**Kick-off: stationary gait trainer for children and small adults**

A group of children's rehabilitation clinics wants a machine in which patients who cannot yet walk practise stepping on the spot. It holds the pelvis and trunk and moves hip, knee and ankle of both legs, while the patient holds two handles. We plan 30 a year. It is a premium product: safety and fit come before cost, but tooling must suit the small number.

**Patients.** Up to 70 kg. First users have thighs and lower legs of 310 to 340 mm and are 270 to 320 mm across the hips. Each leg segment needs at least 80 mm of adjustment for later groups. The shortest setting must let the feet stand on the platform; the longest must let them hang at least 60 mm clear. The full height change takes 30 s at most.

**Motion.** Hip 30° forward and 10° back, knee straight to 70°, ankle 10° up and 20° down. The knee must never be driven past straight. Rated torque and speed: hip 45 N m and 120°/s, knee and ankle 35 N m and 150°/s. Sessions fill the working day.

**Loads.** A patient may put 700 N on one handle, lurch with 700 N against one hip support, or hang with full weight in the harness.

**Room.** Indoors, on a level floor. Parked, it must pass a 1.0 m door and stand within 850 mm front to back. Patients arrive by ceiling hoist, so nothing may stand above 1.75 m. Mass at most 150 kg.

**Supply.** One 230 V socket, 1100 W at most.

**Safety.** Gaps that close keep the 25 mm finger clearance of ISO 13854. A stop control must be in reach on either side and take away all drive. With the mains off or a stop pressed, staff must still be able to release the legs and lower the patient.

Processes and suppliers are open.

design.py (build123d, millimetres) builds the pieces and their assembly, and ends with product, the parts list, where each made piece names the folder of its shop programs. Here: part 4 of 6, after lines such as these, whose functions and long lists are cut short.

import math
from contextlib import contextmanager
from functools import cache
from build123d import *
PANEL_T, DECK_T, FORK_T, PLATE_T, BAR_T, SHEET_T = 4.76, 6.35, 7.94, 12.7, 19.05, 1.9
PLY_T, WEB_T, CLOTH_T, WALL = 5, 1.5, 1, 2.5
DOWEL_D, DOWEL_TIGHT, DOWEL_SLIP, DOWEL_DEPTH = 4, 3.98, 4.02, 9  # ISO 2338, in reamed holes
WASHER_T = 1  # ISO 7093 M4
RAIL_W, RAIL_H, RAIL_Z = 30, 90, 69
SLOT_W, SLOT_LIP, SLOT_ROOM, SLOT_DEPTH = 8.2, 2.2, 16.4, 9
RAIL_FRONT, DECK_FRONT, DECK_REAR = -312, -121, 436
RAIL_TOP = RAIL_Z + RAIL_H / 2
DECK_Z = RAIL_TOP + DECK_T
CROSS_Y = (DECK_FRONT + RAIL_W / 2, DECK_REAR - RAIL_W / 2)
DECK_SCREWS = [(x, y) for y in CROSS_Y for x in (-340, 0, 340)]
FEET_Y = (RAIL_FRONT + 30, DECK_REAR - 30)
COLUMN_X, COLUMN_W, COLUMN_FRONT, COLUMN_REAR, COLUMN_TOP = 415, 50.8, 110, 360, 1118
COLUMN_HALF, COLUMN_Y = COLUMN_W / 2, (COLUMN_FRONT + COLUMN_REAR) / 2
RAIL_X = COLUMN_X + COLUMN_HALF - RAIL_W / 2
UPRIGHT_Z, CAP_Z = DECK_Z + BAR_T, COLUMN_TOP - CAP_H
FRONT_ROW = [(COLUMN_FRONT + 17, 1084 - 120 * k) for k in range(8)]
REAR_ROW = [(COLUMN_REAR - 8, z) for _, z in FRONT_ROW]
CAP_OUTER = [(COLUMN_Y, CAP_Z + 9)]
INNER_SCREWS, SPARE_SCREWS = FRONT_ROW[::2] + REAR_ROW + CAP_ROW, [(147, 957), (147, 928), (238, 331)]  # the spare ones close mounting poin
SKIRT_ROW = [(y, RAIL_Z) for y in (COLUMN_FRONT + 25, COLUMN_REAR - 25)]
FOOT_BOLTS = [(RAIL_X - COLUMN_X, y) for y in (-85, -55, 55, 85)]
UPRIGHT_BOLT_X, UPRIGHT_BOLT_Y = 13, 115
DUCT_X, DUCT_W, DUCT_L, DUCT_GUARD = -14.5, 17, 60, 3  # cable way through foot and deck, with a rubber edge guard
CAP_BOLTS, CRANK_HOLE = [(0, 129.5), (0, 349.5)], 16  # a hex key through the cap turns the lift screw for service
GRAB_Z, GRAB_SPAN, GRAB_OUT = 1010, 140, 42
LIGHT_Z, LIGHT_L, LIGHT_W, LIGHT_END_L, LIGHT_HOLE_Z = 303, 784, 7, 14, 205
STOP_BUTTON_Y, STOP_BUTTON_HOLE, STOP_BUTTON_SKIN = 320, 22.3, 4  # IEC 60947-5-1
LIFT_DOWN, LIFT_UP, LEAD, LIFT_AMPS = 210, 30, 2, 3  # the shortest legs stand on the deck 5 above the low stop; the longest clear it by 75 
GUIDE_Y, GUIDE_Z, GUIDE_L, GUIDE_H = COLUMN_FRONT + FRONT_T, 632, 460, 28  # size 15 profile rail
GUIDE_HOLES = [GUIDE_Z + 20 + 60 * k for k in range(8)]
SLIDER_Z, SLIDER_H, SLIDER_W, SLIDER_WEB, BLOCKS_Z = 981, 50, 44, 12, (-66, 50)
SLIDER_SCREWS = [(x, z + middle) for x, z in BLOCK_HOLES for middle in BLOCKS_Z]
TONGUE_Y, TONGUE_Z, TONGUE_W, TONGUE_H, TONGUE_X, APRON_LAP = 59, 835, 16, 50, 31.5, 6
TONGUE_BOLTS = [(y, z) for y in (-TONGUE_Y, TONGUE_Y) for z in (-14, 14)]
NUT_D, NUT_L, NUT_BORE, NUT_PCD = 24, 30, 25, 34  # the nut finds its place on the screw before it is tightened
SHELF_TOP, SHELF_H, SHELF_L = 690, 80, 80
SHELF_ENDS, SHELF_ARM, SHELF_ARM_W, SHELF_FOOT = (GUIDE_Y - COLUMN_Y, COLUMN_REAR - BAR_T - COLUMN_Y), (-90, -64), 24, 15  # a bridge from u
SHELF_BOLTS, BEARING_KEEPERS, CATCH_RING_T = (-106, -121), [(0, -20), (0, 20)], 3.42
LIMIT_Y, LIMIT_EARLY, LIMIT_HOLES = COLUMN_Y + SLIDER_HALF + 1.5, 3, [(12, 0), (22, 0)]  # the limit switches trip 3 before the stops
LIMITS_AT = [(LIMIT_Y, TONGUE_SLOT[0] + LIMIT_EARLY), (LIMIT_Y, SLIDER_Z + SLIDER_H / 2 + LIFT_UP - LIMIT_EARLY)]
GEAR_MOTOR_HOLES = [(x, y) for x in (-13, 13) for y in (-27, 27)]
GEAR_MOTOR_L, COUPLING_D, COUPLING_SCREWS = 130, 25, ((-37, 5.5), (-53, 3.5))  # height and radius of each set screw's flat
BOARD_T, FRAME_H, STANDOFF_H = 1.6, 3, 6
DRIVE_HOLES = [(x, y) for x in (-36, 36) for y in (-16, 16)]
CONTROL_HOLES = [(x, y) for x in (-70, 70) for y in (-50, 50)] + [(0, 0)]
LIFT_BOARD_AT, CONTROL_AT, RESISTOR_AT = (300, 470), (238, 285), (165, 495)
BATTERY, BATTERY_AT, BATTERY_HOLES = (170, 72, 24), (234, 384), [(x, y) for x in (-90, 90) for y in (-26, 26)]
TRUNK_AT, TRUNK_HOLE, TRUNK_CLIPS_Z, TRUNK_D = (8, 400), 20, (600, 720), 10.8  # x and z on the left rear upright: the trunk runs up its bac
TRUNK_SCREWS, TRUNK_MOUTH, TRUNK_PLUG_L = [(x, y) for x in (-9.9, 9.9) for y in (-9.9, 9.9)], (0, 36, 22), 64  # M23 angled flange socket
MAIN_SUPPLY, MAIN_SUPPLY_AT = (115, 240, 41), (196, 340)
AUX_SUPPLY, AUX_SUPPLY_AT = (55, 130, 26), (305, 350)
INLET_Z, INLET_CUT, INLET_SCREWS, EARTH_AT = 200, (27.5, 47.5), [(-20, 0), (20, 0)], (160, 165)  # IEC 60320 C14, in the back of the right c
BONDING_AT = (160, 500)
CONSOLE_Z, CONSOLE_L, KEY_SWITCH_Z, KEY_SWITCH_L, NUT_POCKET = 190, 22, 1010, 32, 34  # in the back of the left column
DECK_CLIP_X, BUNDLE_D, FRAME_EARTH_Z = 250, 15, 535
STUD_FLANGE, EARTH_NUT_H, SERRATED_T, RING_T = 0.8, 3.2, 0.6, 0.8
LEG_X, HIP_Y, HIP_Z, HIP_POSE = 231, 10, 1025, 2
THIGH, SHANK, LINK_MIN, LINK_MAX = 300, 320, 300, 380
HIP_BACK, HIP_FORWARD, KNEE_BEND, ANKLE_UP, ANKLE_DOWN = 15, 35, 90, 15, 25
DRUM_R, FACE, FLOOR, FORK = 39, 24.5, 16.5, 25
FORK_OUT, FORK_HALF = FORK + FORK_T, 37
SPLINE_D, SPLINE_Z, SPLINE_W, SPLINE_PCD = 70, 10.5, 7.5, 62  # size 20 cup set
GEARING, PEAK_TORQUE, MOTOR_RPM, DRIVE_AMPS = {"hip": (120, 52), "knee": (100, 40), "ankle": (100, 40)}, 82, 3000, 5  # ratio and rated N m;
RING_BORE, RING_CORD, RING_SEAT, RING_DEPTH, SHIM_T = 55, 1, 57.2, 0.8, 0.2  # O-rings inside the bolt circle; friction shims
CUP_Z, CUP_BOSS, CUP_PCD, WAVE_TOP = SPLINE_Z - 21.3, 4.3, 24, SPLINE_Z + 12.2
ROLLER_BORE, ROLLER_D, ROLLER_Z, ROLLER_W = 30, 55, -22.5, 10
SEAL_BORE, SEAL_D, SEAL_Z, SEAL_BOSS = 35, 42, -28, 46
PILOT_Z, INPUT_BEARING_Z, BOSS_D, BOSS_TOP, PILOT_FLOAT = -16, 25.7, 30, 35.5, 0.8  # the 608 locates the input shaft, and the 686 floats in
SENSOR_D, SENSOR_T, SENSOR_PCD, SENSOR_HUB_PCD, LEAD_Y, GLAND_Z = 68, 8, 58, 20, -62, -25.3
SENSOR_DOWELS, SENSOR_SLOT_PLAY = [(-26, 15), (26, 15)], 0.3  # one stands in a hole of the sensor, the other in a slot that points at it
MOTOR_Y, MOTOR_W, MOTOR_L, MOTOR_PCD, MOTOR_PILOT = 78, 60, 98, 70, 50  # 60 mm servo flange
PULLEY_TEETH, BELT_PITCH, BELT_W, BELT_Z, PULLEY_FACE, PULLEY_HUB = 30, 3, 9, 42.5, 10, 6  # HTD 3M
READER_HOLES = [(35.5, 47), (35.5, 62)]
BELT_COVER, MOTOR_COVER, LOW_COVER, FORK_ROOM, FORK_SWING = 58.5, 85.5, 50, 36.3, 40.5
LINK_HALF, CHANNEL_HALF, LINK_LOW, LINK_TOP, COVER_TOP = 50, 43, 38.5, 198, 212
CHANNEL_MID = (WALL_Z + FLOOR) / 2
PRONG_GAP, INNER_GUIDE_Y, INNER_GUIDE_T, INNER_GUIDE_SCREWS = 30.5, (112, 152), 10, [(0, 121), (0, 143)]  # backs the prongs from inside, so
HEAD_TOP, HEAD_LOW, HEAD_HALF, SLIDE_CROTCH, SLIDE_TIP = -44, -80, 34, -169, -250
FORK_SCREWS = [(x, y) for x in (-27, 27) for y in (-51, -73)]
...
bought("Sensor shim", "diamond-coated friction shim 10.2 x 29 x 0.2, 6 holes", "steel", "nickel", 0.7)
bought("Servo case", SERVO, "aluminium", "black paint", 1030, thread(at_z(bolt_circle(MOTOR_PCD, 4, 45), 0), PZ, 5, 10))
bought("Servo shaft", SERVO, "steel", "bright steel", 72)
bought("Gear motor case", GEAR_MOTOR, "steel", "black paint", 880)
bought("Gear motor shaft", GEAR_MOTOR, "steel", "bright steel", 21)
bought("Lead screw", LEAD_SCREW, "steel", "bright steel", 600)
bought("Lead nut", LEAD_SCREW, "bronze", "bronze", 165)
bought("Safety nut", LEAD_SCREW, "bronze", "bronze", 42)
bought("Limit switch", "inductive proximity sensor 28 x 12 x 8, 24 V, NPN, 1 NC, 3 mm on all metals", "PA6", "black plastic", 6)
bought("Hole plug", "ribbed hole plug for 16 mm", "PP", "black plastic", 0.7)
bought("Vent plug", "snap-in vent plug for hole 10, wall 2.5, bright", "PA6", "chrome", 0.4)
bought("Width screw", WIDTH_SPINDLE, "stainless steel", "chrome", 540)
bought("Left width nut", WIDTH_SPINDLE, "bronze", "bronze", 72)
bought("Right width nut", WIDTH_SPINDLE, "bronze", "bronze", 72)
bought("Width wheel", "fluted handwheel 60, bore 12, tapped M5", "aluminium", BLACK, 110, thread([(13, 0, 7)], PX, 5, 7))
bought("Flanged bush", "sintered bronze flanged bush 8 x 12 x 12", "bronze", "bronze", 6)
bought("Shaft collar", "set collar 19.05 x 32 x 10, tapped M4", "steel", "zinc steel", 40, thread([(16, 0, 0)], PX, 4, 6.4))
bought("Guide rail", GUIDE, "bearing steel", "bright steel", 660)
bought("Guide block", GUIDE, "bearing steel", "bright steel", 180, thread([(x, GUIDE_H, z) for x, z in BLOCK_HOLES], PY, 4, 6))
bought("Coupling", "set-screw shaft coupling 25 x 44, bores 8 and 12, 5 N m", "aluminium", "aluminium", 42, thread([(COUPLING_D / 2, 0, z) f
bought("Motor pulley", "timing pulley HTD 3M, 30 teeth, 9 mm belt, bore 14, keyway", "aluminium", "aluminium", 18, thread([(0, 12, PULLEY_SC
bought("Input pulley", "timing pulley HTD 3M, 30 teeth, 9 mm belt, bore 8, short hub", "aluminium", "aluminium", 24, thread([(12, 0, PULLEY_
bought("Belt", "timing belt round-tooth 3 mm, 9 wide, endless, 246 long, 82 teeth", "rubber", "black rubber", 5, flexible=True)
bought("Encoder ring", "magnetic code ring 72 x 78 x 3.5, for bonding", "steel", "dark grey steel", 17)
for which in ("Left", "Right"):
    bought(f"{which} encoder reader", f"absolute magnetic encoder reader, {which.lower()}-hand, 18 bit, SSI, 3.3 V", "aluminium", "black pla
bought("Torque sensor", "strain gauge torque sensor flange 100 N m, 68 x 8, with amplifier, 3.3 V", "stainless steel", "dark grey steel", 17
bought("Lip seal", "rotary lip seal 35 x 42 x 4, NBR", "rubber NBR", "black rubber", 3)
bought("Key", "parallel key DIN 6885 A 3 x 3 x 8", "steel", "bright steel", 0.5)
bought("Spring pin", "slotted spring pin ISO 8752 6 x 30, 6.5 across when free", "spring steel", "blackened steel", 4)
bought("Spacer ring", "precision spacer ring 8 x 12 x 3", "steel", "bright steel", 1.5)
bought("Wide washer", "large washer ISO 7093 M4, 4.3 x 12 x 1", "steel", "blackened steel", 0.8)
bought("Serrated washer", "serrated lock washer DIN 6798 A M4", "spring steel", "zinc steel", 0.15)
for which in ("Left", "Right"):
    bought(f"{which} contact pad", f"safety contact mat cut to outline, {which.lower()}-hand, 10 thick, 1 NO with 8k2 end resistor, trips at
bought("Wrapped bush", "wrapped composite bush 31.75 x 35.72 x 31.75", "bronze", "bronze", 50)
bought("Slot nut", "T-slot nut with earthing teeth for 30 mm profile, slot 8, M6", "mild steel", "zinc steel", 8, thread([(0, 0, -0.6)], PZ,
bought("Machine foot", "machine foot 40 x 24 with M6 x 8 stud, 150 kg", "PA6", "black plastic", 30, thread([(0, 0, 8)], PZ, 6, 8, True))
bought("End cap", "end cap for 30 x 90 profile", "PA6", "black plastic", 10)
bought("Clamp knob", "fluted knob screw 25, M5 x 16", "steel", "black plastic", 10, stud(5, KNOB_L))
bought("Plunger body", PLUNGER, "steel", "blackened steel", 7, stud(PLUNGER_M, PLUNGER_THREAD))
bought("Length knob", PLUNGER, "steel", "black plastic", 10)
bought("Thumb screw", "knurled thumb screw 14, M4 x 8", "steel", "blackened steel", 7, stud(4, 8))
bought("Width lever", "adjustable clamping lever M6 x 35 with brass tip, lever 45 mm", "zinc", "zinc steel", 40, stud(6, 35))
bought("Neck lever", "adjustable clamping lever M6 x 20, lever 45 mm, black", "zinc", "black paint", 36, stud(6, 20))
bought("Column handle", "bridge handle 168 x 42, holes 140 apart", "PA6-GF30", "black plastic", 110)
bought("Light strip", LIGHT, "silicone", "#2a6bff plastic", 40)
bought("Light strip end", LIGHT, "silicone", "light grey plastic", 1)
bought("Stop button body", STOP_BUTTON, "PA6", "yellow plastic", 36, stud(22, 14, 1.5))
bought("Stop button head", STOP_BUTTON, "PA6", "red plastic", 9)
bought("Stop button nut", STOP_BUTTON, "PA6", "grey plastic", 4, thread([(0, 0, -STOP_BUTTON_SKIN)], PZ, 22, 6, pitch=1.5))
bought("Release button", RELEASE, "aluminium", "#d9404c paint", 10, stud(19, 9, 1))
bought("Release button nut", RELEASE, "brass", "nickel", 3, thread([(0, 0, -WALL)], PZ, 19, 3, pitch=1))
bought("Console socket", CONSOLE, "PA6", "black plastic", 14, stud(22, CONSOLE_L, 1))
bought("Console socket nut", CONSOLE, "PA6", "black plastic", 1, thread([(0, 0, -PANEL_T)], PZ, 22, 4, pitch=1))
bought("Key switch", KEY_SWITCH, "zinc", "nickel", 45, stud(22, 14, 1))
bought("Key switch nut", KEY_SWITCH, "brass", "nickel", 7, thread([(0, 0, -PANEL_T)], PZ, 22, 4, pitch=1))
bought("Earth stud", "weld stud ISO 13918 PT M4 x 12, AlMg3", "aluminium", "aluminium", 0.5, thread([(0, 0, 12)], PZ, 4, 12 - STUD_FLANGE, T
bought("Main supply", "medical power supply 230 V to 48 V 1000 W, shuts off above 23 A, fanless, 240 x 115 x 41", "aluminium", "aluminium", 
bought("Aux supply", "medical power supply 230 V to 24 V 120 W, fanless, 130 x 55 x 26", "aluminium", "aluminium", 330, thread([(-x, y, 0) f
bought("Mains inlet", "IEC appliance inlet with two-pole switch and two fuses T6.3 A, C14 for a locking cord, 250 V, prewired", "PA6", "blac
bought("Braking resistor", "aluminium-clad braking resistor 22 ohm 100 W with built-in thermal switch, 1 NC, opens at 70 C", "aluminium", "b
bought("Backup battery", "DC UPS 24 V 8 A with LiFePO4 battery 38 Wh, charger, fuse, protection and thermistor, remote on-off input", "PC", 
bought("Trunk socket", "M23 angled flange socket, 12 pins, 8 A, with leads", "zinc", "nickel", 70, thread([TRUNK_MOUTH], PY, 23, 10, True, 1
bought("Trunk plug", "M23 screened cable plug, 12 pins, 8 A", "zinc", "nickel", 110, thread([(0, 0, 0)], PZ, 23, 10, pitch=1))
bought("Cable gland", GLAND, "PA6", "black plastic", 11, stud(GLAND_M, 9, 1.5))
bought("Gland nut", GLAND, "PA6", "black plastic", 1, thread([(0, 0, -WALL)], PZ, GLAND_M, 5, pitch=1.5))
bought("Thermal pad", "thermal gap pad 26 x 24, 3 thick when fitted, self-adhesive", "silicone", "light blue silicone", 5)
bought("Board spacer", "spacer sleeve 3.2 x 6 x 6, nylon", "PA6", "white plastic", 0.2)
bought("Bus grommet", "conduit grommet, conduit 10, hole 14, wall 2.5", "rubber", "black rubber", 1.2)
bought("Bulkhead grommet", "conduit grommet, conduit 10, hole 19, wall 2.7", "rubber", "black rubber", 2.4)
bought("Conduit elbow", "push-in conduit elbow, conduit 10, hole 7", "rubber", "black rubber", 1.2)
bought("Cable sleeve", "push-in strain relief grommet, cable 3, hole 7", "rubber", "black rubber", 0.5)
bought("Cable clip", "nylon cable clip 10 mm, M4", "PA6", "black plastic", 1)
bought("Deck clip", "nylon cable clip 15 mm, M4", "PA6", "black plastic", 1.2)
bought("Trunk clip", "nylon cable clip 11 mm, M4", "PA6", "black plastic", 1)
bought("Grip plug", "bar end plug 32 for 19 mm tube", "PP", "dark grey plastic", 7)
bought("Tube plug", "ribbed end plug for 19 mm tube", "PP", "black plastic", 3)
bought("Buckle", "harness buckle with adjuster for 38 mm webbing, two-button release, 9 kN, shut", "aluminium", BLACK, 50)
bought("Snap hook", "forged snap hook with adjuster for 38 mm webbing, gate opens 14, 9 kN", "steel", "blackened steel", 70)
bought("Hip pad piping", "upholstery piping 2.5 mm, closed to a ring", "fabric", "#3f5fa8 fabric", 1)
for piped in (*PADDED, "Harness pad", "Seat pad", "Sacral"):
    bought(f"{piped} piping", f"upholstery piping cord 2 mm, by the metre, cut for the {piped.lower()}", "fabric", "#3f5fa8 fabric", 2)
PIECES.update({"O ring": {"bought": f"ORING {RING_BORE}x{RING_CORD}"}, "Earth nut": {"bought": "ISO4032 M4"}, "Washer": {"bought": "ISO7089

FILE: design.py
for which, share in (("inner", 0.3), ("outer", 0.7)):
    PIECES.update({f"Bearing {size} {which} ring": {"bought": f"BEARING {size}"} for size in ("686", "608", "6800")})
    bought(f"Bearing 6806 {which} ring", "thin section bearing 30 x 42 x 7, radial, 2.9 kN", "bearing steel", "bright steel", 26 * share)
    bought(f"Bearing 3201 {which} ring", "double-row angular contact ball bearing 3201-2RS", "bearing steel", "bright steel", 58 * share)
    bought(f"Bearing roller {which} ring", "crossed roller bearing RB3010 UU, 30 x 55 x 10", "bearing steel", "bright steel", 120 * share)
STANDARDS = {"Cap": "ISO4762 M", "Button": "ISO7380 M", "Bright button": "ISO7380 M", "Sunk": "ISO10642 M", "Set": "ISO4026 M", "Tapping": "TAPPING "}  # set screws and all screws of legs and lift get threadlocker, which is not listed as a join


# ---------------------------------------------------------------- putting together: each call places a copy and is a step of the order

PLACES, BODIES, JOINS, JOINTS, COUPLES, STOPS, DRIVES, TOOLS, HARNESSES = {}, {"frame": []}, [], [], [], [], [], [], []
STEPS, SLINGS = [[]], []
WORLD, FLIP, HAND = Location(), Rot(0, 180, 0), {1: "Left", -1: "Right"}


def spot(frame, *point):
    return [round(v, 4) for v in (frame * Pos(*point)).position]


def way(frame, direction):
    return [round(v, 6) for v in (frame * Pos(*direction)).position - frame.position]


def copy_of(piece, place, body):
    PLACES.setdefault(piece, []).append(place)
    name = f"{piece}-{len(PLACES[piece])}"
    BODIES.setdefault(body, []).append(name)
    return name


def step(names, come=None, travel=60, **more):
    STEPS[-1].append({"put": list(names), **({"from": list(come), "travel": travel} if come else {}), **more})
    return names


def last_put():
    return STEPS[-1][-1]["put"][-1]


def put(piece, place, body, come=None, travel=60, join=None, **more):
    name, = step([copy_of(piece, place, body)], come, travel, **more)
    if join:
        JOINS.append([name, *join])
    return name


def screws(kind, m, length, frame, points, out, body, aside=None, well=0):
    """aside: the way they are brought in before they line up; well: how deep their seats are sunk."""
    piece = f"{kind} screw {'M' * (kind != 'Tapping')}{m}x{length}"
    PIECES[piece] = {"bought": f"{STANDARDS[kind]}{m}x{length}", **({"finish": "stainless steel"} if "Bright" in kind else {})}
    names = [copy_of(piece, frame * on(p, out), body) for p in points]
    if aside:
        return step(names, path=[[(length + 2 + well) * v for v in way(frame, out)], list(aside)])
    return step(names, way(frame, out), length + 2 + well)


def dowels(length, frame, points, out, body, tight_in):
    """Driven in until their ends lie at the points."""
    piece = f"Dowel {DOWEL_D}x{length}"
    PIECES[piece] = {"bought": f"ISO2338 {DOWEL_D}x{length}"}
    names = step([copy_of(piece, frame * on(p, out) * Pos(0, 0, -length), body) for p in points], way(frame, out), length + 30)
    JOINS.extend([name, tight_in, "press"] for name in names)


def washers(piece, frame, points, out, body):
    step([copy_of(piece, frame * on(p, out), body) for p in points], way(frame, out), 5)


def bearing(size, place, inner, outer, come, travel=60):
    return step([copy_of(f"Bearing {size} inner ring", place, inner), copy_of(f"Bearing {size} outer ring", place, outer)], come, travel)


@contextmanager
def group(name, come=None, travel=60, **more):
    STEPS.append([])
    yield
    built = STEPS.pop()
    STEPS[-1].append({"group": name, "steps": built})
    step(["@" + name], come, travel, **more)


def joint(name, kind, parent, child, frame, axis, span=None, **more):
    JOINTS.append({"name": name, "type": kind, "on": parent, "moves": child, "at": spot(frame, 0, 0, 0), "axis": way(frame, axis), **({"range": list(span)} if span else {}), **more})


def facing(point, out, x):
    return Plane(origin=point, x_dir=x, z_dir=out).location


def handed(points, h):
    return [(h * p[0], *p[1:]) for p in points]


def drive_board(seat, body, sink, screw_length=10):
    """On its frame, with the bridge cooled through a pad."""
    out = way(seat, PZ)
    put("Board frame", seat, body, out, 20)
    put("Thermal pad", seat, body, out, 20, (sink, "glue"))
    board = put("Drive board", seat * Pos(0, 0, FRAME_H), body, out, 20)
    screws("Cap", 3, screw_length, seat, at_z(DRIVE_HOLES, FRAME_H + BOARD_T), PZ, body)
    return board


def clip(piece, seat, body):
    name = put(piece, seat, body, way(seat, PZ), 15)
    screws("Button", 4, 8, seat, [(0, 0, 2)], PZ, body)
    return name


def slot_nuts(points, out, along):
    """Slid in from the rail's end, the farthest first."""
    for p in sorted(points, key=lambda p: Vector(p).dot(Vector(along))):
        put("Slot nut", facing(p, out, Vector(along).cross(Vector(out))), "frame", along, 460 - Vector(p).dot(Vector(along)))


def build_base():
    for k, y in enumerate(CROSS_Y):
        put("Cross rail", facing((0, y, RAIL_Z), PX, PY), "frame", PZ if k else None)
        slot_nuts([(*p, RAIL_TOP) for p in DECK_SCREWS if p[1] == y], PZ, PX)
    for side in (-1, 1):
        x, out = side * RAIL_X, (side, 0, 0)
        with group(f"{HAND[side]} rail", out, 40):
            rail = put("Side rail", facing((x, 0, RAIL_Z), PY, out), "frame")
            slot_nuts([(x, COLUMN_Y + y, RAIL_TOP) for _, y in FOOT_BOLTS], PZ, PY)
            slot_nuts(at_x(SKIRT_ROW, x + side * RAIL_W / 2), out, PY)
            slot_nuts([(x, y, RAIL_Z - RAIL_H / 2) for y in FEET_Y], NZ, PY)
            for y in FEET_Y:
                put("Machine foot", Pos(x, y, RAIL_Z - RAIL_H / 2), "frame", NZ, 12)
            for y, end in ((RAIL_FRONT, NY), (DECK_REAR, PY)):
                put("End cap", facing((x, y, RAIL_Z), end, PX), "frame", end, 12, (rail, "press"))  # its ribbed pegs are drawn as squeezed
        screws("Cap", 8, 40, WORLD, [(x + side * (RAIL_W / 2 - SLOT_DEPTH), y, RAIL_Z + k * RAIL_W) for y in CROSS_Y for k in (-1, 1)], out, "frame", well=SLOT_DEPTH)
    with group("deck", PZ, 40):
        deck = put("Deck", Pos(0, 0, RAIL_TOP), "frame")
        for s in (-1, 1):
            put("Edge guard", Pos(s * (COLUMN_X + DUCT_X), COLUMN_Y, RAIL_TOP), "frame", PZ, 10, (deck, "glue"))
        clips = [clip("Deck clip", facing((s * DECK_CLIP_X, COLUMN_Y - CLIP_REACH, RAIL_TOP), NZ, PY), "frame") for s in (-1, 1)]
        wired_after = last_put()
    screws("Sunk", 6, 14, WORLD, at_z(DECK_SCREWS, DECK_Z), PZ, "frame")
    return clips, wired_after


def panel_seat(side, place):
    """On the back of a column's inner panel, y up."""
    return facing((side * (COLUMN_X - COLUMN_HALF), *place), (side, 0, 0), (0, side, 0))


def earth_stud(seat, sheet):
    """Welded on inside; the wire's ring lies between two nuts, under a lock washer."""
    name = put("Earth stud", seat, "frame", way(seat, PZ), 15, (sheet, "weld"))
    for piece, z in (("Earth nut", 0), ("Serrated washer", EARTH_NUT_H + RING_T), ("Earth nut", EARTH_NUT_H + RING_T + SERRATED_T)):
        put(piece, seat * Pos(0, 0, STUD_FLANGE + z), "frame", way(seat, PZ), 20)
    return name


def build_column(side):
    hand, out, inward = HAND[side].lower(), (side, 0, 0), (-side, 0, 0)
    column, spindle, got = Pos(side * COLUMN_X, 0, 0), f"{hand} lift screw", {}
    axis = column * Pos(0, COLUMN_Y) * Rot(0, 0, 90 - 90 * side)
    shelf, flange, show = axis * Pos(0, 0, SHELF_TOP), axis * Pos(0, 0, SHELF_TOP - SHELF_H), -side * (COLUMN_HALF + PANEL_T)
    with group(f"{hand} column frame", PZ, 40):
        put("Column foot", axis * Pos(0, 0, DECK_Z), "frame")
        post = put("Front upright", column, "frame", PZ)
        got["upright"] = put("Trunk upright" if side > 0 else "Rear upright", column, "frame", PZ)
        screws("Sunk", 8, 35, axis, [(a * UPRIGHT_BOLT_X, b * UPRIGHT_BOLT_Y, DECK_Z) for a in (-1, 1) for b in (-1, 1)], NZ, "frame")
    for p in at_z(FOOT_BOLTS, UPRIGHT_Z):
        put("Washer", axis * Pos(*p), "frame", PZ, 10)
    screws("Cap", 6, 35, axis, at_z(FOOT_BOLTS, UPRIGHT_Z + 1.6), PZ, "frame")
    put("Guide rail", column * Pos(0, GUIDE_Y), "frame", PY, 30)
    screws("Cap", 4, 16, column, [(0, GUIDE_Y + 9.7, z) for z in GUIDE_HOLES], PY, "frame", (side * 70, 0, 0), 6)
    for z in BLOCKS_Z:
        put("Guide block", column * Pos(0, GUIDE_Y, SLIDER_Z + z), "pelvis", PZ, 320)
    with group(f"{hand} lift", out, 80):
        got["slider"] = put(f"{HAND[side]} lift slider", column * Pos(0, COLUMN_Y, SLIDER_Z), "pelvis")
        nut = put("Lead nut", axis * Pos(0, 0, SLIDER_Z - SLIDER_H / 2), "pelvis", NZ)
        screws("Cap", 4, 20, axis, at_z(bolt_circle(NUT_PCD, 4, 45), SLIDER_Z - SLIDER_H / 2 - 10), NZ, "pelvis")
        put("Safety nut", axis * Pos(0, 0, SLIDER_Z - SLIDER_H / 2), "pelvis", PZ)
        put("Catch ring", axis * Pos(0, 0, SLIDER_Z + SLIDER_H / 2), "pelvis", PZ)
        screws("Cap", 4, 12, axis, at_z(bolt_circle(NUT_PCD, 4, 45), SLIDER_Z + SLIDER_H / 2 + CATCH_RING_T), PZ, "pelvis")
        with group(f"{hand} lift drive", NZ, 300):
            seat = put("Lift shelf", Pos(shelf.position), "frame")
            inner, outer = bearing("3201", shelf * Pos(0, 0, -15.9), spindle, "frame", PZ)
            washers("Wide washer", shelf, at_z(BEARING_KEEPERS, 0), PZ, "frame")
            screws("Button", 4, 8, shelf, at_z(BEARING_KEEPERS, WASHER_T), PZ, "frame")
            put("Coupling", shelf, spindle, path=[[0, 0, -8], [side * 60, 0, 0]])
            screw = put("Lead screw", axis, spindle, PZ)
            got["motor"] = step([copy_of("Gear motor case", flange, "frame"), copy_of("Gear motor shaft", flange, spindle)], NZ)
            screws("Cap", 4, 12, flange, at_z(GEAR_MOTOR_HOLES, -5), NZ, "frame")
            screws("Set", 5, 8, shelf, [(flat + 8, 0, z) for z, flat in COUPLING_SCREWS], PX, spindle)
            JOINS.extend([[outer, seat, "press"], [inner, screw, "press"]])
    screws("Cap", 4, 16, column, [(x, GUIDE_Y + GUIDE_H + SLIDER_WEB, SLIDER_Z + z) for x, z in SLIDER_SCREWS], PY, "pelvis", (side * 70, 0, 0))
    for end, y in zip((-1, 1), SHELF_ENDS):
        screws("Cap", 6, 25, Pos(shelf.position), [(0, y - end * SHELF_FOOT, z) for z in SHELF_BOLTS], (0, -end, 0), "frame", (side * 70, 0, 0))
    inner, _ = bearing("6800", axis * Pos(0, 0, CAP_Z), spindle, "frame", PZ)
    JOINS.append([inner, screw, "press"])
    with group(f"{hand} column cap", PZ, 60):
        cap = put("Column cap", column, "frame")
        button = column * Pos(0, STOP_BUTTON_Y, COLUMN_TOP)
        got["stop"], _ = step([copy_of("Stop button body", button, "frame"), copy_of("Stop button head", button, "frame")], PZ)
        put("Stop button nut", button, "frame", NZ)
    screws("Cap", 5, 30, column, at_z(CAP_BOLTS, COLUMN_TOP - 5.5), PZ, "frame")
    put("Hole plug", axis * Pos(0, 0, COLUMN_TOP), "frame", PZ, 10, (cap, "press"))
    with group(f"{hand} inner panel", inward, 30):
        got["panel"] = put(f"{HAND[side]} inner panel", column * Pos(-side * (COLUMN_HALF + PANEL_T / 2), 0), "frame")
        if side < 0:
            got["earth"], got["bonding"] = (earth_stud(panel_seat(side, place), got["panel"]) for place in (EARTH_AT, BONDING_AT))
        for end, place in zip(("low", "high"), LIMITS_AT):
            seat = panel_seat(side, place) * Rot(0, 0, 90 - 90 * side)
            got[f"{end} limit"] = put("Limit switch", seat, "frame", out)
            screws("Cap", 3, 12, seat, at_z(LIMIT_HOLES, 8), PZ, "frame")
    screws("Sunk", 4, 12, column, at_x(INNER_SCREWS, show), inward, "frame")
    lamp = column * Pos(show + 3 * side, COLUMN_FRONT - LIGHT_W, LIGHT_Z)
    tube, got["light"] = step([copy_of("Light strip", lamp, "frame"), copy_of("Light strip end", lamp, "frame")], NY, 10)
    JOINS.append([tube, got["panel"], "glue"])
    got["sleeve"] = put("Cable sleeve", column * on((0, COLUMN_FRONT, LIGHT_HOLE_Z), NY), "frame", NY, 10, (post, "press"))
    got["board"] = drive_board(panel_seat(side, LIFT_BOARD_AT) * Rot(0, 0, -90), "frame", got["panel"], 8)
    if side > 0:
        seat = panel_seat(side, CONTROL_AT)
        step([copy_of("Board spacer", seat * Pos(*p), "frame") for p in CONTROL_HOLES], out)
        got["control"] = put("Control board", seat * Pos(0, 0, STANDOFF_H), "frame", out)
        screws("Cap", 3, 12, seat, at_z(CONTROL_HOLES, STANDOFF_H + BOARD_T), PZ, "frame")
        got["resistor"] = put("Braking resistor", panel_seat(side, RESISTOR_AT), "frame", out)
        screws("Cap", 3, 8, panel_seat(side, RESISTOR_AT), [(0, -40, 3), (0, 40, 3)], PZ, "frame")
        got["battery"] = put("Backup battery", panel_seat(side, BATTERY_AT), "frame", out)
        screws("Cap", 3, 8, panel_seat(side, BATTERY_AT), at_z(BATTERY_HOLES, 3), PZ, "frame")
        seat = column * facing((TRUNK_AT[0], COLUMN_REAR, TRUNK_AT[1]), PY, NX)
        got["trunk socket"] = put("Trunk socket", seat, "frame", PY, 20)
        screws("Cap", 3, 10, seat, at_z(TRUNK_SCREWS, 3), PZ, "frame", well=25)
        got["trunk plug"] = put("Trunk plug", seat * on(TRUNK_MOUTH, PY), "frame", PZ, 15)
        got["trunk clips"] = [clip("Trunk clip", column * facing((TRUNK_AT[0] - CLIP_REACH, COLUMN_REAR, z), PY, PX), "frame") for z in TRUNK_CLIPS_Z]
        seat = column * facing((0, COLUMN_REAR, CONSOLE_Z), PY, NX)
        got["socket"] = put("Console socket", seat, "frame", PY, 30)
        put("Console socket nut", seat, "frame", path=[[0, -20, 0], [60, 0, 0]])
        seat = column * facing((0, COLUMN_REAR, KEY_SWITCH_Z), PY, NX)
        got["key"] = put("Key switch", seat, "frame", PY, 40)
        put("Key switch nut", seat, "frame", path=[[0, -30, 0], [60, 0, 0]])
    else:
        for piece, size, place in (("Main supply", MAIN_SUPPLY, MAIN_SUPPLY_AT), ("Aux supply", AUX_SUPPLY, AUX_SUPPLY_AT)):
            got[piece] = put(piece, panel_seat(side, place), "frame", out)
            screws("Sunk", 4, 10, column, at_x(around(place, supply_holes(size)), show), inward, "frame")
        seat = column * facing((0, COLUMN_REAR, INLET_Z), PY, NX)
        got["inlet"] = put("Mains inlet", seat, "frame", PY, 40)
        screws("Sunk", 3, 8, seat, at_z(INLET_SCREWS, 3), PZ, "frame")
        put("Serrated washer", column * on((0, GUIDE_Y, FRAME_EARTH_Z), PY), "frame", path=[[0, 5, 0], [side * 70, 0, 0]])  # it cuts through the anodising
        got["frame earth"], = screws("Cap", 4, 8, column, [(0, GUIDE_Y + SERRATED_T + RING_T, FRAME_EARTH_Z)], PY, "frame", (side * 70, 0, 0))
    joint(spindle, "hinge", "frame", spindle, shelf, PZ)
    COUPLES.append({"follows": spindle, "drive": "lift", "ratio": -360 / LEAD, "between": [screw, nut], "unit": True})
    return got


def close_column(side, got):
    column, out, face = Pos(side * COLUMN_X, 0, 0), (side, 0, 0), side * (COLUMN_HALF + PANEL_T)
    with group(f"{HAND[side]} outer panel", out, 30):
        cover = put("Outer panel", column * Pos(face - side * PANEL_T / 2, 0), "frame")
        if "inlet" in got:  # mains stays in this column
            got["stud"] = earth_stud(panel_seat(side, BONDING_AT) * Pos(0, 0, COLUMN_W) * FLIP, cover)
    screws("Bright button", 4, 12, column, at_x(FRONT_ROW + REAR_ROW + CAP_OUTER, face), out, "frame")
    screws("Bright button", 4, 6, column, at_x(SPARE_SCREWS, face), out, "frame")
    screws("Button", 6, 12, column, at_x(SKIRT_ROW, face), out, "frame")
    grab = column * Pos(0, COLUMN_FRONT, GRAB_Z)
    put("Column handle", grab, "frame", NY, 20)
    screws("Cap", 6, 20, grab, [(0, -10, s * GRAB_SPAN / 2) for s in (-1, 1)], NY, "frame")


def build_joint(name, housing, frame, fork, h, parent, child, plates, lug_angle, motor_turn):
    """Fits drum, reducer, motor, fork, sensors and belt to a housing. h is -1 on the left leg; fork is the frame of the link that is driven."""
    wave, rotor, up, down = f"{name} input", f"{name} rotor", way(frame, PZ), way(frame, NZ)
    lug_angle = 90 + h * (lug_angle - 90)
    spline, motor, got = frame * Rot(0, 0, lug_angle + 15), frame * Pos(0, MOTOR_Y, FLOOR), {"frame": frame, "fork": fork, "housing": housing}
    kind = name.split()[1]
    ratio, rated = GEARING[kind]
    own = {piece: f"Hip {piece}" if kind == "hip" else piece.capitalize() for piece in ("drum", "circular spline", "flexspline", "wave generator")}
    with group(f"{name} drum", down, 110):
        drum = put(own["drum"], spline, parent)
        put("Lip seal", frame * Pos(0, 0, SEAL_Z + 0.5), parent, down, 10, (drum, "press"))
        roller_in, roller_out = bearing("roller", frame * Pos(0, 0, ROLLER_Z), child, parent, up)
        put("Bearing sleeve", frame, parent, up)
        hub = put("Output hub", fork, child, up, join=(roller_in, "press"))
        put("Seal sleeve", fork, child, down, 20, (hub, "glue"))
        put("Cup shim", fork * Pos(0, 0, CUP_Z - SHIM_T), child, up)
        cup = put(own["flexspline"], fork, child, up)
        put("Clamp ring", fork * Pos(0, 0, CUP_Z + CUP_BOSS), child, up)
        screws("Cap", 3, 12, fork, at_z(bolt_circle(CUP_PCD, 8), CUP_Z + CUP_BOSS + SHEET_T), PZ, child)
        put("O ring", frame * Pos(0, 0, SPLINE_Z - RING_DEPTH / 2), parent, up, 12)
        put(own["circular spline"], spline, parent, up)
        put("O ring", frame * Pos(0, 0, SPLINE_Z + SPLINE_W + RING_DEPTH / 2), parent, up, 12)
        with group(f"{name} input shaft", up, 60):
            shaft = put("Input shaft", frame, wave)
            pilot_in, _ = bearing("686", frame * Pos(0, 0, PILOT_Z), wave, child, down, 10)  # pressed on the bare shaft, with which it slips into the hub
            put("Key", frame, wave, way(frame, PX), 10)
            plug = put(own["wave generator"], frame, wave, up)
            put("Spacer ring", frame, wave, up)
            input_in, input_out = bearing("608", frame * Pos(0, 0, INPUT_BEARING_Z), wave, parent, up)
    screws("Cap", 3, 16, spline, at_z(bolt_circle(SPLINE_PCD, 12), FACE - 3.2), PZ, parent)
    got["motor"] = step([copy_of("Servo case", motor * Rot(0, 0, motor_turn), parent), copy_of("Servo shaft", motor, rotor)], down, 90)
    screws("Cap", 5, 16, frame, at_z(bolt_circle(MOTOR_PCD, 4, 45, MOTOR_Y), FACE), PZ, parent)
    with group(f"{name} idle plate", up):
        lie = Pos(0, 0, FORK) if h > 0 or plates[1] == "Hip fork plate" else Pos(0, 0, FORK_OUT) * FLIP
        idle = put(plates[1], fork * lie, child)
        idler_in, idler_out = bearing("6806", frame * Pos(0, 0, FORK), parent, child, up)  # bonded flush, both lying on a flat
        put("Encoder ring", fork, child, up, join=(idle, "glue"))
    JOINS.extend([[idle, idler_out, "glue"], [idler_in, housing, "glue"]])  # retaining compound of medium strength, which a puller parts
    got["reader"] = put(f"{HAND[-h]} encoder reader", frame, parent, up)
    screws("Cap", 3, 16, frame, at_z(handed(READER_HOLES, h), READER_TOP - 3), PZ, parent)
    driven_pulley = put("Input pulley", frame * Pos(0, 0, BELT_Z), wave, up, 30)
    screws("Set", 4, 8, frame, [(11.5, 0, BELT_Z + PULLEY_SCREW)], PX, wave)
    pulley_seat = frame * Pos(0, MOTOR_Y, BELT_Z) * Rot(180, 0, 0)
    driving_pulley = put("Motor pulley", pulley_seat, rotor, up, 30)
    screws("Set", 4, 5, pulley_seat, [(0, 12, PULLEY_SCREW)], PY, rotor)
    belt = put("Belt", frame * Pos(0, 0, BELT_Z), parent, in_place="wound")  # an endless belt, which slides on together with both pulleys
    lie = Pos(0, 0, -FORK_OUT) if h > 0 and plates[0] == "Driven foot link" else Pos(0, 0, -FORK) * FLIP
    with group(f"{name} driven plate", down, 20):
        driven = put(plates[0], fork * lie, child)
        dowels(12, fork, at_z(SENSOR_DOWELS, -FORK_OUT - 5), NZ, child, driven)
    got["plates"] = {1: driven, -1: idle} if kind == "hip" else {1: idle, -1: driven}  # inboard and outboard
    put("Sensor shim", fork * Pos(0, 0, -FORK_OUT), child, down, 20)
    got["sensor"] = put("Torque sensor", fork, child, down, 20)
    screws("Cap", 5, 14, fork, at_z(bolt_circle(SENSOR_PCD, 6) + bolt_circle(SENSOR_HUB_PCD, 6), -FORK_OUT - SENSOR_T), NZ, child)
    JOINS.extend([a, b, "press"] for a, b in ((roller_out, drum), (pilot_in, shaft), (input_in, shaft), (input_out, housing)))
    span, axis = {"hip": ((-HIP_BACK - HIP_POSE, HIP_FORWARD - HIP_POSE), NX), "knee": ((0, KNEE_BEND), PX), "ankle": ((-ANKLE_DOWN, ANKLE_UP), NX)}[kind]
    joint(name, "hinge", parent, child, Pos(frame.position), axis, span)
    joint(wave, "hinge", parent, wave, Pos(frame.position), axis)
    joint(rotor, "hinge", parent, rotor, Pos(motor.position), axis)
    if kind == "knee":
        STOPS.append({"joint": name, "at": 0, "between": [idle, housing]})
    COUPLES.append({"follows": wave, "drive": name, "ratio": -ratio, "between": [plug, cup], "unit": True})
    COUPLES.append({"follows": rotor, "drive": wave, "between": [driving_pulley, driven_pulley], "belt": belt})
    DRIVES.append({"joint": name, "by": got["motor"], "rated": rated, "peak": PEAK_TORQUE, "speed": 6 * MOTOR_RPM / ratio, "brake": True})
    return got


def build_hip(side):
    hand, h, out, inward = HAND[side].lower(), -side, (side, 0, 0), (-side, 0, 0)
    body, frame = f"{hand} hip carrier", facing((side * LEG_X, HIP_Y, HIP_Z), out, (0, 0, h))
    with group(f"{hand} hip", out, 260):
        arm = put(f"{HAND[side]} hip arm", frame, body)
        got = build_joint(f"{hand} hip", arm, frame, leg_frame(side) * FLIP, h, body, f"{hand} upper thigh", ("Driven fork plate", "Hip fork plate"), HIP_LUG, 90)
        got["board"] = drive_board(frame * facing((0, HIP_BOARD_Y, -FACE), NZ, (-h, 0, 0)), body, arm)
        plate = put("Side plate", Pos(SIDE_X if side > 0 else -SIDE_X - PLATE_T, 0), body, PY)
        dowels(20, frame, at_z(handed(ARM_DOWELS, h), ARM_SEAT - PLATE_T), NZ, body, plate)
        bulkhead = frame * facing((h * BULKHEAD_X + BULKHEAD_W / 2, BULKHEAD_REAR, ARM_SEAT - PLATE_T), PX, NY)
        sheet = put("Hip bulkhead", bulkhead, body, inward)
        screws("Cap", 6, 30, frame, [(h * x, y, ARM_SEAT - PLATE_T - BULKHEAD_T) for x, y in ARM_BOLTS if y < BULKHEAD_REAR], NZ, body)
        screws("Cap", 6, 25, frame, [(h * x, y, ARM_SEAT - PLATE_T) for x, y in ARM_BOLTS if y > BULKHEAD_REAR], NZ, body)
        upper, lower = (bulkhead * band_places("hip_bulkhead")[2] * on((BULKHEAD_PORTS[0], BULKHEAD_T, k * BULKHEAD_PORTS[1] - BULKHEAD_W / 2), PY) for k in (h, -h))
        got["grommet"] = put("Bulkhead grommet", lower, body, PY, 15, (sheet, "snap"))
        got["button"] = put("Release button", upper, body, PY, 15)
        put("Release button nut", upper * Pos(0, 0, WALL - BULKHEAD_T), body, path=[[0, -8, 0], [-side * 50, 0, 0]])
        got["wired after"] = last_put()
        for y, z in GUIDE_SHAFTS:
            seat = on((side * (SIDE_X + PLATE_T), y, z), out)
            boss = put("Bush housing", seat, body, out, 80, (plate, "press"))
            put("Wrapped bush", seat * Pos(0, 0, BUSH_OUT - 1 - GUIDE_SHAFT_D), body, out, 35, (boss, "press"))
            put("Wrapped bush", seat * Pos(0, 0, 1 - BUSH_IN), body, inward, 35, (boss, "press"))
        got["clip seats"] = [facing((side * SIDE_X, CLIP_Y, CLIP_Z[0]), inward, PY), facing((side * (SIDE_X + PLATE_T), CLIP_Y, CLIP_Z[1]), out, PY)]
        got["clips"] = [clip("Cable clip", seat, body) for seat in got["clip seats"]]
        got["sensor seat"] = frame * facing((h * ARM_HALF, *HIP_CLIP), (h, 0, 0), (0, 0.2, -1))
        got["sensor clip"] = clip("Cable clip", got["sensor seat"], body)
    return got


def leg_frame(side, below=0):
    """On a leg's joint axis: y up the leg, z inboard."""
    return facing((side * LEG_X, HIP_Y, HIP_Z), (-side, 0, 0), (0, -side, 0)) * Rot(0, 0, side * HIP_POSE) * Pos(0, -below)


def limb_frame(side, below):
    """At the same place, with z up the leg and y to the rear."""
    return Pos(side * LEG_X, HIP_Y, HIP_Z) * Rot(-HIP_POSE, 0, 0) * Pos(0, 0, -below)


def collar(piece, x, shaft, d, body):
    place = facing((x, *shaft), PX, PZ)
    name = put(piece, place, body, (math.copysign(1, x), 0, 0), 400 - abs(x))
    screws("Set", 4, 6, place, [(d / 2 + 6, 0, 0)], PX, body)
    return name


def hang_leg_loops():
    """In use each goes from the bar under the buttock, up the groin, and hooks into the eye of the pad bracket: the user sits between a rear and a front anchor."""
    bar = put("Strap bar", on((0, *STRAP_BAR), PX), "pelvis", PX, 130)
    screws("Set", 6, 10, Pos(0, *STRAP_BAR), [(0, 0, -STRAP_BAR_D / 2 - 10)], NZ, "pelvis")
    for side in (-1, 1):
        out = (side, 0, 0)
        seat = facing((side * SEAT_STRAP_X + STRAP_W / 2, STRAP_BAR[0] - STRAP_BAR_D / 2 - WEB_T, STRAP_BAR[1]), PX, NZ)
        with group(f"{HAND[side]} leg loop", out, 50):
            strap = thread_strap("Seat strap", "Snap hook", seat * band_places("seat_strap")[len(BAR_EYE)].inverse())
            JOINS.append([strap, bar, "tie"])  # the eye is wound round the bar, then box-stitched
            sew_pad("Seat pad", seat * Pos(SEAT_PAD_AT, 0), strap)
        put("Strap keeper", Pos(side * (STRAP_BAR_HALF + PANEL_T / 2), *STRAP_BAR), "pelvis", out, 10)
        screws("Button", 8, 20, WORLD, at_x([STRAP_BAR], side * (STRAP_BAR_HALF + PANEL_T)), out, "pelvis")

def build_pelvis(columns):
    hips = {}
    shortest = {f"{hand} {link} {slide}": travel for hand in ("right", "left") for link, length in (("thigh", THIGH), ("shank", SHANK))
                for slide, travel in (("lock", PLUNGER_TRAVEL), ("length", LINK_MIN - length))}
    joint("lift", "slide", "frame", "pelvis", Pos(0, COLUMN_Y, SLIDER_Z), PZ, (-LIFT_DOWN, LIFT_UP), after=shortest)  # longer legs reach the deck sooner, and their mats stop it there
    STOPS.extend({"joint": "lift", "at": end, "between": [columns[1]["slider"], columns[1]["panel"]]} for end in (-LIFT_DOWN, LIFT_UP))
    DRIVES.append({"joint": "lift", "by": columns[1]["motor"], "rated": 2000, "peak": 3000, "speed": 15})  # with its twin in the right column; the screws lock themselves, and both halt if their absolute encoders part by 1 mm
    with group("pelvis frame", PZ, 320):
        put("Spine", WORLD, "pelvis")
        for piece, place in (("Guide shaft", GUIDE_SHAFTS[0]), ("Guide shaft", GUIDE_SHAFTS[1]), ("Clamp shaft", CLAMP_SHAFT)):
            shaft = put(piece, on((0, *place), PX), "pelvis", PX, 400)
        hang_leg_loops()
        axis = facing((0, *WIDTH_SCREW), PX, PZ)
        screw = put("Width screw", axis, "width screw", PX, 400)
        put("Width wheel", axis * Pos(0, 0, WHEEL_X), "width screw", PX, 400)
        screws("Set", 5, 8, axis, [(WHEEL_FLAT + 8, 0, WHEEL_X + 7)], PX, "width screw")
        joint("width screw", "hinge", "pelvis", "width screw", axis, PZ, [360 * end / WIDTH_LEAD for end in (-WIDTH_IN, WIDTH_OUT)])
        for side in (-1, 1):
            hand, out = HAND[side].lower(), (side, 0, 0)
            collar("Shaft collar", side * (BAR_T + COLLAR_W) / 2, CLAMP_SHAFT, CLAMP_SHAFT_D, "pelvis")
            inner = collar("Stop collar", side * (SIDE_X - WIDTH_NUT_FLANGE - WIDTH_IN - COLLAR_W / 2), WIDTH_SCREW, WIDTH_SCREW_D, "width screw")
            seat = facing((side * SIDE_X, *WIDTH_SCREW), out, PZ)
            put("Width guard", seat * Pos(0, 0, -WIDTH_NUT_FLANGE) * FLIP, f"{hand} hip carrier", out, 260)
            nut = put(f"{HAND[side]} width nut", seat, f"{hand} hip carrier", out, 200)
            hips[side] = build_hip(side)
            screws("Cap", 4, 20, seat, [(x, 0, -WIDTH_NUT_FLANGE - WIDTH_GUARD_T) for x in WIDTH_NUT_SCREWS], NZ, f"{hand} hip carrier", well=60)  # they hold nut and guard
            outer = collar("Stop collar", side * (SIDE_X + WIDTH_NUT_L + WIDTH_OUT + COLLAR_W / 2), WIDTH_SCREW, WIDTH_SCREW_D, "width screw")
            put("Width guard", seat * Pos(0, 0, PLATE_T) * Rot(0, 0, 90), f"{hand} hip carrier", out, 160)
            screws("Cap", 4, 12, seat, [(0, y, PLATE_T + WIDTH_GUARD_T) for y in WIDTH_NUT_SCREWS], PZ, f"{hand} hip carrier", well=70)
            with group(f"{hand} carriage plate", out, 20):
                plate = put(f"{HAND[side]} carriage plate", Pos(side * CARRIAGE_X, 0), "pelvis")
                put("Flanged bush", on((side * CARRIAGE_X, *WIDTH_SCREW), out), "pelvis", (-side, 0, 0), 15, (plate, "press"))
            if side < 0:
                put("Tie bar", on((0, *TIE_BAR), PX), "pelvis", PX, 20)
            screws("Sunk", 8, 25, WORLD, at_x([*GUIDE_SHAFTS, CLAMP_SHAFT, TIE_BAR], side * (CARRIAGE_X + PLATE_T)), out, "pelvis")
            lever = put("Width lever", facing((side * (LEG_X + LEVER_Z), CLAMP_SHAFT[0], CLAMP_SHAFT[1] + CLAMP_SHAFT_D / 2 + 35), PZ, (0.4 * side, -1, 0)), f"{hand} hip carrier", PZ, 40)
            joint(f"{hand} width", "slide", "pelvis", f"{hand} hip carrier", Pos(side * SIDE_X, *GUIDE_SHAFTS[0]), out, (-WIDTH_IN, WIDTH_OUT), holds_by=[lever, shaft])
            COUPLES.append({"follows": f"{hand} width", "drive": "width screw", "ratio": WIDTH_LEAD / 360, "between": [nut, screw], "left": side > 0, "unit": True})
            STOPS.extend({"joint": "width screw", "at": 360 * end / WIDTH_LEAD, "between": [nut, stop]} for end, stop in ((-WIDTH_IN, inner), (WIDTH_OUT, outer)))
    for side in (-1, 1):
        put("Apron", Pos(side * (CARRIAGE_X + PLATE_T + SHEET_T / 2), COLUMN_Y, TONGUE_Z), "pelvis", PY, 200)
        screws("Sunk", 8, 30, WORLD, at_x(around((COLUMN_Y, TONGUE_Z), TONGUE_BOLTS), side * CARRIAGE_X), (-side, 0, 0), "pelvis")
    return hips


def build_link(side, above, link, next_joint, top, length, child, plates):
    """A thigh or shank: the slide, and the housing with the drive of the joint below."""
    hand, h = HAND[side].lower(), -side
    upper, lower, head, frame = f"{hand} upper {link}", f"{hand} lower {link}", leg_frame(side, top), leg_frame(side, top + length)
    front, rear, outboard = (-h, 0, 0), (h, 0, 0), way(frame, NZ)
    with group(f"{hand} {link}", way(frame, NY), 150):
        housing = put(f"{HAND[side]} link housing", frame, lower)
        for turn in (WORLD, FLIP):
            put("Liner", frame * Pos(0, 0, CHANNEL_MID) * turn, lower, outboard)
        put("Inner guide", frame, lower, outboard)
        screws("Sunk", 4, 16, frame, at_z(INNER_GUIDE_SCREWS, FLOOR - INNER_GUIDE_T), NZ, lower)
        put("Slide lid", frame, lower, outboard)
        screws("Sunk", 3, 12, frame, at_z(LID_SCREWS, -FACE), NZ, lower)
        slide = put("Slide", head, upper, way(frame, PY), 170)
        stop, = screws("Button", 5, 12, frame, [(h * LINK_HALF, STOP_SCREW_Y, CHANNEL_MID)], rear, lower)
        screws("Set", 5, 12, frame, [(-h * LINK_HALF, STOP_SCREW_Y, CHANNEL_MID)], front, lower)
        lock, seat = f"{hand} {link} lock", frame * on((-h * LINK_HALF, CLAMP_Y, CHANNEL_MID + LOCK_Z), front)
        _, knob = step([copy_of("Plunger body", seat, lower), copy_of("Length knob", seat, lock)], way(frame, front), 20)
        joint(lock, "slide", lower, lock, seat, PZ, (0, PLUNGER_TRAVEL))
        joint(f"{hand} {link} length", "slide", upper, lower, frame * Pos(0, CLAMP_Y), NY, (LINK_MIN - length, LINK_MAX - length), holds_by=[knob, slide],
              after={lock: PLUNGER_TRAVEL})  # it locks at each tick of the scale, not in between
        STOPS.extend({"joint": f"{hand} {link} length", "at": end - length, "between": [stop, slide]} for end in (LINK_MIN, LINK_MAX))
        got = build_joint(f"{hand} {next_joint}", housing, frame, frame, h, lower, child, plates, 90, 90 - 90 * h)
        got["board"] = drive_board(frame * facing((h * LINK_HALF, *LINK_BOARD), rear, PY), lower, housing)
        got["wired after"] = last_put()
        got["head sleeve"] = put("Conduit elbow", head * facing((-h * HEAD_HALF, LEAD_Y, 0), front, PY), upper, way(frame, front), 10, (slide, "press"))
        if link == "thigh":
            got["sleeve"] = put("Conduit elbow", frame * facing((-h * LINK_HALF, *CROSSING), front, NY), lower, way(frame, front), 10, (housing, "press"))
        got["cuff seat"] = seat = frame * Pos(0, CUFF_Y) * either_hand(side, 0) * Pos(-LINK_HALF, 0)
        got["cuff block"] = put("Cuff block", seat, lower, way(frame, front), 20)
        screws("Cap", 5, 10, seat, [(-CUFF_SEAT, 0, z) for z in CUFF_SCREWS_Z], NX, lower)
    for s in (-1, 1):
        dowels(16, head, at_z(FORK_DOWELS, s * FORK_OUT), (0, 0, s), upper, above["plates"][s])
        screws("Button", 5, 16, head, at_z(FORK_SCREWS, s * FORK_OUT), (0, 0, s), upper, (0, -120, 0), 14)
    got["body"], got["cover"] = lower, put(f"{HAND[side]} belt cover", frame, lower, way(frame, PZ), 100)
    screws("Cap", 3, 8, frame, at_z(handed(COVER_SCREWS, h), FACE + 3), PZ, lower, well=35)
    got["grommet"] = put("Bus grommet", frame * on((h * BOX_X, *BUS_ENTRY), rear), lower, way(frame, rear), 15, (got["cover"], "snap"))
    if link == "shank":
        got["sleeve"] = put("Conduit elbow", frame * facing((h * BOX_INLET_X, BOX_LOW, 0), NY, rear), lower, way(frame, NY), 10, (got["cover"], "press"))
    return got


def build_foot(side, shank):
    hand, h = HAND[side].lower(), -side
    body, frame, mirrored = f"{hand} foot", leg_frame(side, THIGH + SHANK), WORLD if side > 0 else FLIP
    sole = limb_frame(side, THIGH + SHANK) * Pos(side * SOLE_X, 0, SOLE_Z)
    up, down = way(sole, PZ), way(sole, NZ)
    foot_block = put("Foot block", frame * FLIP * mirrored, body, down)
    put("Toe spacer", frame * Pos(h * TOE_SPACER[0], TOE_SPACER[1]), body, down)
    for s in (-1, 1):
        dowels(16, frame, at_z(handed(FOOT_DOWELS, h), s * FORK_OUT), (0, 0, s), body, shank["plates"][s])
        screws("Button", 5, 16, frame, at_z(handed(FOOT_SCREWS, h), s * FORK_OUT), (0, 0, s), body)
        screws("Button", 4, 16, frame, at_z(handed(around(TOE_SPACER, TOE_SCREWS), h), s * FORK_OUT), (0, 0, s), body)
    put("Clamp knob", frame * on((h * FOOT_KNOB[0], FOOT_KNOB[1], -FORK_OUT), NZ), body, way(frame, NZ), 20)
    shank["foot sleeve"] = put("Conduit elbow", frame * facing((h * 31, LEAD_Y, 0), (h, 0, 0), NZ), body, way(frame, (h, 0, 0)), 10, (foot_block, "press"))
    with group(f"{hand} foot holder", down, 70):
        plate = put("Foot plate", sole * Pos(0, 0, -DECK_T / 2) * mirrored, body)
        put("Sole", sole, body, up, 10, (plate, "glue"))
        put("Heel cup", sole, body, up, 10)
        screws("Tapping", 2.9, 13, sole, at_z(HEEL_SCREWS, -DECK_T), NZ, body)
        shank["contact pad"] = put(f"{HAND[side]} contact pad", sole * Pos(0, 0, -DECK_T), body, down, 10, (plate, "glue"))
        for y, strap in zip(STRAP_Y, ("Foot", "Toe")):
            for piece, turn in ((f"{strap} strap", 90), (f"{strap} hook strap", -90)):
                put(piece, sole * Pos(0, y) * Rot(0, 0, 90 - side * turn) * Pos(-STRAP_SPAN / 2 - STRAP_TAB, -FOOT_STRAP_W / 2) * Rot(90, 0, 0), body, up, 70)
        ears = at_z(STRAP_EARS[:4], WEB_T) + at_z(STRAP_EARS[4:], 0)
        washers("Wide washer", sole, ears, PZ, body)
        step([copy_of("Thumb screw", sole * Pos(*p) * Pos(0, 0, WASHER_T), body) for p in ears], up, 10)
    screws("Button", 5, 16, sole, at_z(around((-side * SOLE_X, 0), SOLE_SCREWS), -DECK_T), NZ, body)
    TOOLS.append({"on": plate, "at": spot(sole, 0, -30, SOLE_T), "payload_kg": 4})


def close_leg(side, hip, links):
    h, body, frame = -side, f"{HAND[side].lower()} hip carrier", hip["frame"]
    put(f"{HAND[side]} hip belt cover", frame, body, way(frame, PZ), 40)
    screws("Cap", 3, 8, frame, at_z(handed(HIP_BELT_SCREWS, h), FACE + 3), PZ, body, well=35)
    with group(f"{HAND[side]} hip pad", path=[[-side * 30, 0, 0], [0, -220, 0]]):
        put(f"{HAND[side]} hip motor cover", frame, body)
        put(f"{HAND[side]} pad bracket", frame, body, way(frame, PZ), 40)
        seat = frame * Pos(0, HIP_PAD_Y, -HIP_NOSE) * FLIP
        plate = put("Hip pad plate", seat, body, way(seat, PZ), 30)
        screws("Button", 4, 16, frame, at_z(HIP_PAD_SCREWS, BRACKET_Z + BRACKET_T - HIP_PAD_SUNK), PZ, body, well=HIP_PAD_SUNK)
        cloth = upholster("Hip pad", plate, seat, body)
        for z in HIP_PAD_SEAMS:
            put("Hip pad piping", seat * Pos(0, 0, z), body, way(seat, PZ), 30, (cloth, "sew"))
    screws("Cap", 3, 8, frame, at_z(handed(HIP_MOTOR_SCREWS, h), -FACE - 3), NZ, body, well=60)
    screws("Cap", 4, 45, frame, at_z(BRACKET_SCREWS, BRACKET_Z), NZ, body, well=30)
    for link in links:
        frame, body = link["frame"], link["body"]
        with group(f"{body} cover", way(frame, NZ), 65):
            cover = put(f"{HAND[side]} motor cover", frame, body)
            put("Vent plug", frame * on((*handed([VENT_AT], h)[0], -LOW_COVER), NZ), body, way(frame, NZ), 10, (cover, "snap"))
            seat = frame * on((*BUTTON_AT, -LOW_COVER), NZ)
            link["button"] = put("Release button", seat, body, way(frame, NZ), 15)
            put("Release button nut", seat, body, way(frame, PZ), 30)
        screws("Cap", 3, 8, frame, at_z(handed(COVER_SCREWS, h), -FACE - 3), NZ, body, well=60)


def guard_knee(side, thigh):
    h, frame = -side, thigh["frame"]
    rear, aside = (h, 0, 0), (side * 120, 0, 0)
    guard = put("Knee guard", frame * facing((h * LINK_HALF, GUARD_Y[1] - GUARD_TAB / 2, -h * GUARD_W / 2), (0, 0, -h), PY), thigh["body"], way(frame, rear), 40)
    bodies = f"{HAND[side].lower()} upper shank", thigh["body"]
    for x, y, body in zip((HEAD_HALF, LINK_HALF), GUARD_Y, bodies):
        step([copy_of("Wide washer", frame * on((h * (x + WEB_T), y, z), rear), body) for z in GUARD_Z], path=[[6 * v for v in way(frame, rear)], list(aside)])
        screws("Button", 4, 8, frame, [(h * (x + WEB_T + WASHER_T), y, z) for z in GUARD_Z], rear, body, aside)
    SLINGS.append([guard, *bodies[::-1]])


def upholster(name, plate, seat, body):
    put(f"{name} foam", seat, body, way(seat, PZ), 30, (plate, "glue"))
    return put(f"{name} cover", seat, body, way(seat, PZ), 35, (plate, "glue"))  # the hem wraps round to the plate's back, and the foam fills the rounded edge


def cuff_frame(side, below, z):
    """x outward; on the right leg it is turned over, and the bands with it."""
    return limb_frame(side, below) * Pos(0, 0, z) * (WORLD if side > 0 else FLIP)


def round_corner(name, radius):
    """The place of a band that bends round the corner of a cuff of this radius."""
    ((rear, _), (_, bend), *_), height, *_ = BANDS[name]
    return Pos(-SHELL_Z - SHELL_T - SHELL_LINING - radius, corner_y(radius)) * Rot(0, 0, CUFF_TURN - 90) * Pos(-rear, bend, height / 2)


def sew_plies(piece, place, body):
    """The facing is laid on from outside the first bend."""
    lining = put(piece, place, body)
    put(f"{piece} piping", place, body, join=(lining, "sew"), in_place="wound")
    return lining, put(f"{piece} facing", place * Pos(0, PLY_T), body, way(place, (0.8, 0.6, 0)), 30, (lining, "sew"))


def build_cuffs(side, thigh, shank):
    hand, inward, calf = HAND[side], (-side, 0, 0), CALF_CUFFS_APART / 2
    for link, below, piece, radius, cuffs in ((thigh, THIGH, "Thigh shell", THIGH_R, [(f"{hand} thigh cuff", "thigh", 0)]),
                                              (shank, THIGH + SHANK, "Calf shell", CALF_R, [(f"{hand} upper cuff", "cuff", calf), ("Lower cuff", "ankle", -calf)])):
        body, seat, middle = link["body"], link["cuff seat"], cuff_frame(side, below, CUFF_ARM_Y)
        name, open_side = PIECES[piece]["folder"], way(middle, (-0.6, -0.8, 0))
        place = middle * round_corner(name, radius)
        with group(f"{body} cuff holder", inward, 70):
            rod = put("Cuff rod", link["frame"] * Pos(0, CUFF_Y) * Rot(0, 0, 90 + 90 * side) * Pos(-LINK_HALF - CUFF_ROD_X, 0), body)
            put("Cuff arm", link["frame"] * Pos(0, 0, CUFF_ARM_Z) * either_hand(side, CUFF_ARM_T), body, inward, 10, (rod, "weld"))  # TIG, a fillet of 3 on one face and a plug on the other
        put("Thumb screw", seat * on((-CUFF_BLOCK[0], 0, -side * CUFF_KEY_Z), NX), body, way(seat, NX), 10)
        screws("Cap", 4, 25, seat, at_x(CUFF_CLAMPS, -CUFF_BLOCK[0]), NX, body)
        JOINS.append([rod, link["cuff block"], "clamp"])
        put("Cuff spacer", link["frame"] * Pos(0, CUFF_ARM_Y, CUFF_ARM_Z + CUFF_ARM_T) * either_hand(side, CUFF_SPACER_T), body, inward, 10)
        with group(f"{body} shell", inward, 20):
            holder, straps = put(piece, place, body), []
            for _, kind, z in cuffs:
                put("Shell hook", place * facing((BANDS[name][0][0][0] - 17, 0, side * z - BANDS[name][1] / 2), NY, PX), body, way(place, NY), 5, (holder, "glue"))  # it only keeps the padding in place
                straps.append(sew_strap(f"{hand} {kind} strap", cuff_frame(side, below, CUFF_ARM_Y + z), holder, body))
        screws("Sunk", 5, 14, place, *shell_bolts(name, radius), body)
        for (cuff, _, z), strap in zip(cuffs, straps):
            with group(f"{body} {cuff}", open_side, 8):
                _, outside = sew_plies(cuff, cuff_frame(side, below, CUFF_ARM_Y + z) * round_corner(PIECES[cuff]["folder"], radius), body)
            JOINS.append([outside, strap, "sew"])


def either_hand(side, thick):
    """A plate drawn for the right leg is turned over for the left."""
    return Pos(0, 0, thick) * FLIP if side > 0 else WORLD


def sew_strap(piece, frame, holder, body):
    """Pile-faced webbing: it goes round the limb, through the shell's rear slot, and hooks back on itself."""
    name = PIECES[piece]["folder"]
    (path, width, *_), runs = BANDS[name], band_places(name)
    place = frame * facing((-SHELL_Z - SHELL_T - WEB_T, SHELL_FRONT + SHELL_BAR, width / 2), PZ, NY) * runs[len(CALF_EYE)].inverse()
    strap = put(piece, place, body, join=(holder, "tie"), in_place="threaded")
    tip = place * runs[-1] * facing((-38, WEB_T, -width / 2), PY, PX)
    put("Strap hook", tip, body, way(tip, PZ), 2, (strap, "sew"))
    return strap


def thread_strap(piece, fitting, place):
    """A strap, with its far end threaded round the bar of a buckle or hook."""
    name = PIECES[piece]["folder"]
    path, width, *_ = BANDS[name]
    k = len(path) - len(BUCKLE_END)
    bar = put(fitting, place * band_places(name)[k] * fold_axis(path, k, WEB_T) * facing((0, 0, -width / 2), PY, NZ), "pelvis")
    return put(piece, place, "pelvis", join=(bar, "tie"), in_place="threaded")


def sew_pad(piece, place, strap):
    """Under a strap, on the side that meets the body."""
    place *= Pos(0, -PLY_T, (BANDS[PIECES[piece]["folder"]][1] - STRAP_W) / 2)
    cloth = put(piece, place, "pelvis", way(place, NY), 10, (strap, "sew"))
    put(f"{piece} piping", place, "pelvis", join=(cloth, "sew"), in_place="wound")


def build_trunk():
    sacral, back = facing((0, SACRAL_Y + PANEL_T, SACRAL_Z), NY, PX), facing((0, BACK_Y + PANEL_T, BACK_Z), NY, PX)
    for name, seat, heights in (("Sacral", sacral, SACRAL_BOLTS), ("Back", back, BACK_BOLTS)):
        plate = put(f"{name} plate", seat, "pelvis", NY, 30)
        screws("Sunk", 5, 16, seat, [(0, z - seat.position.Z, PANEL_T) for z in heights], PZ, "pelvis")
        cloth = upholster(name, plate, seat, "pelvis")
        if name == "Sacral":
            put("Sacral piping", seat * Pos(0, 0, HIP_PAD_SEAMS[0]), "pelvis", NY, 30, (cloth, "sew"))
    put("Neck bracket", Pos(-BAR_T / 2 - DECK_T, *NECK_CLAMP), "pelvis", NX, 10)
    put("Neck lever", facing((-BAR_T / 2 - DECK_T, *NECK_CLAMP), NX, (0, 0.6, -1)), "pelvis", NX, 22)
    for side in (-1, 1):
        with group(f"{HAND[side]} chest belt", (side * 0.6, 0.8, 0), 20):
            sew_wing(side)
        hang_harness(side)
        put("Wing clamp", back * Pos(side * WING_CLAMP_X, WING_Z - BACK_Z, -WEB_T - DECK_T), "pelvis", PY, 3)
        screws("Button", 4, 12, back, at_z(wing_screws(side), -WEB_T - DECK_T), NZ, "pelvis")


def hang_harness(side):
    hand, x, y, tab = HAND[side], side * WING_CLAMP_X, BACK_Y + PANEL_T, HARNESS_Z - HARNESS_TAB
    with group(f"{hand} shoulder strap", PY, 30):
        place = facing((x - STRAP_W / 2, y, WING_Z + tab), NX, PZ)
        strap = put(f"{hand} harness strap", place, "pelvis")
        sew_pad("Harness pad", place * band_places(f"{hand.lower()}_harness_strap")[4] * Pos(HARNESS_PAD_AT, 0), strap)
    with group(f"{hand} buckle strap", PY, 30):
        thread_strap(f"{hand} harness loop", "Buckle", facing((x + STRAP_W / 2, y, WING_Z - tab), PX, NZ))
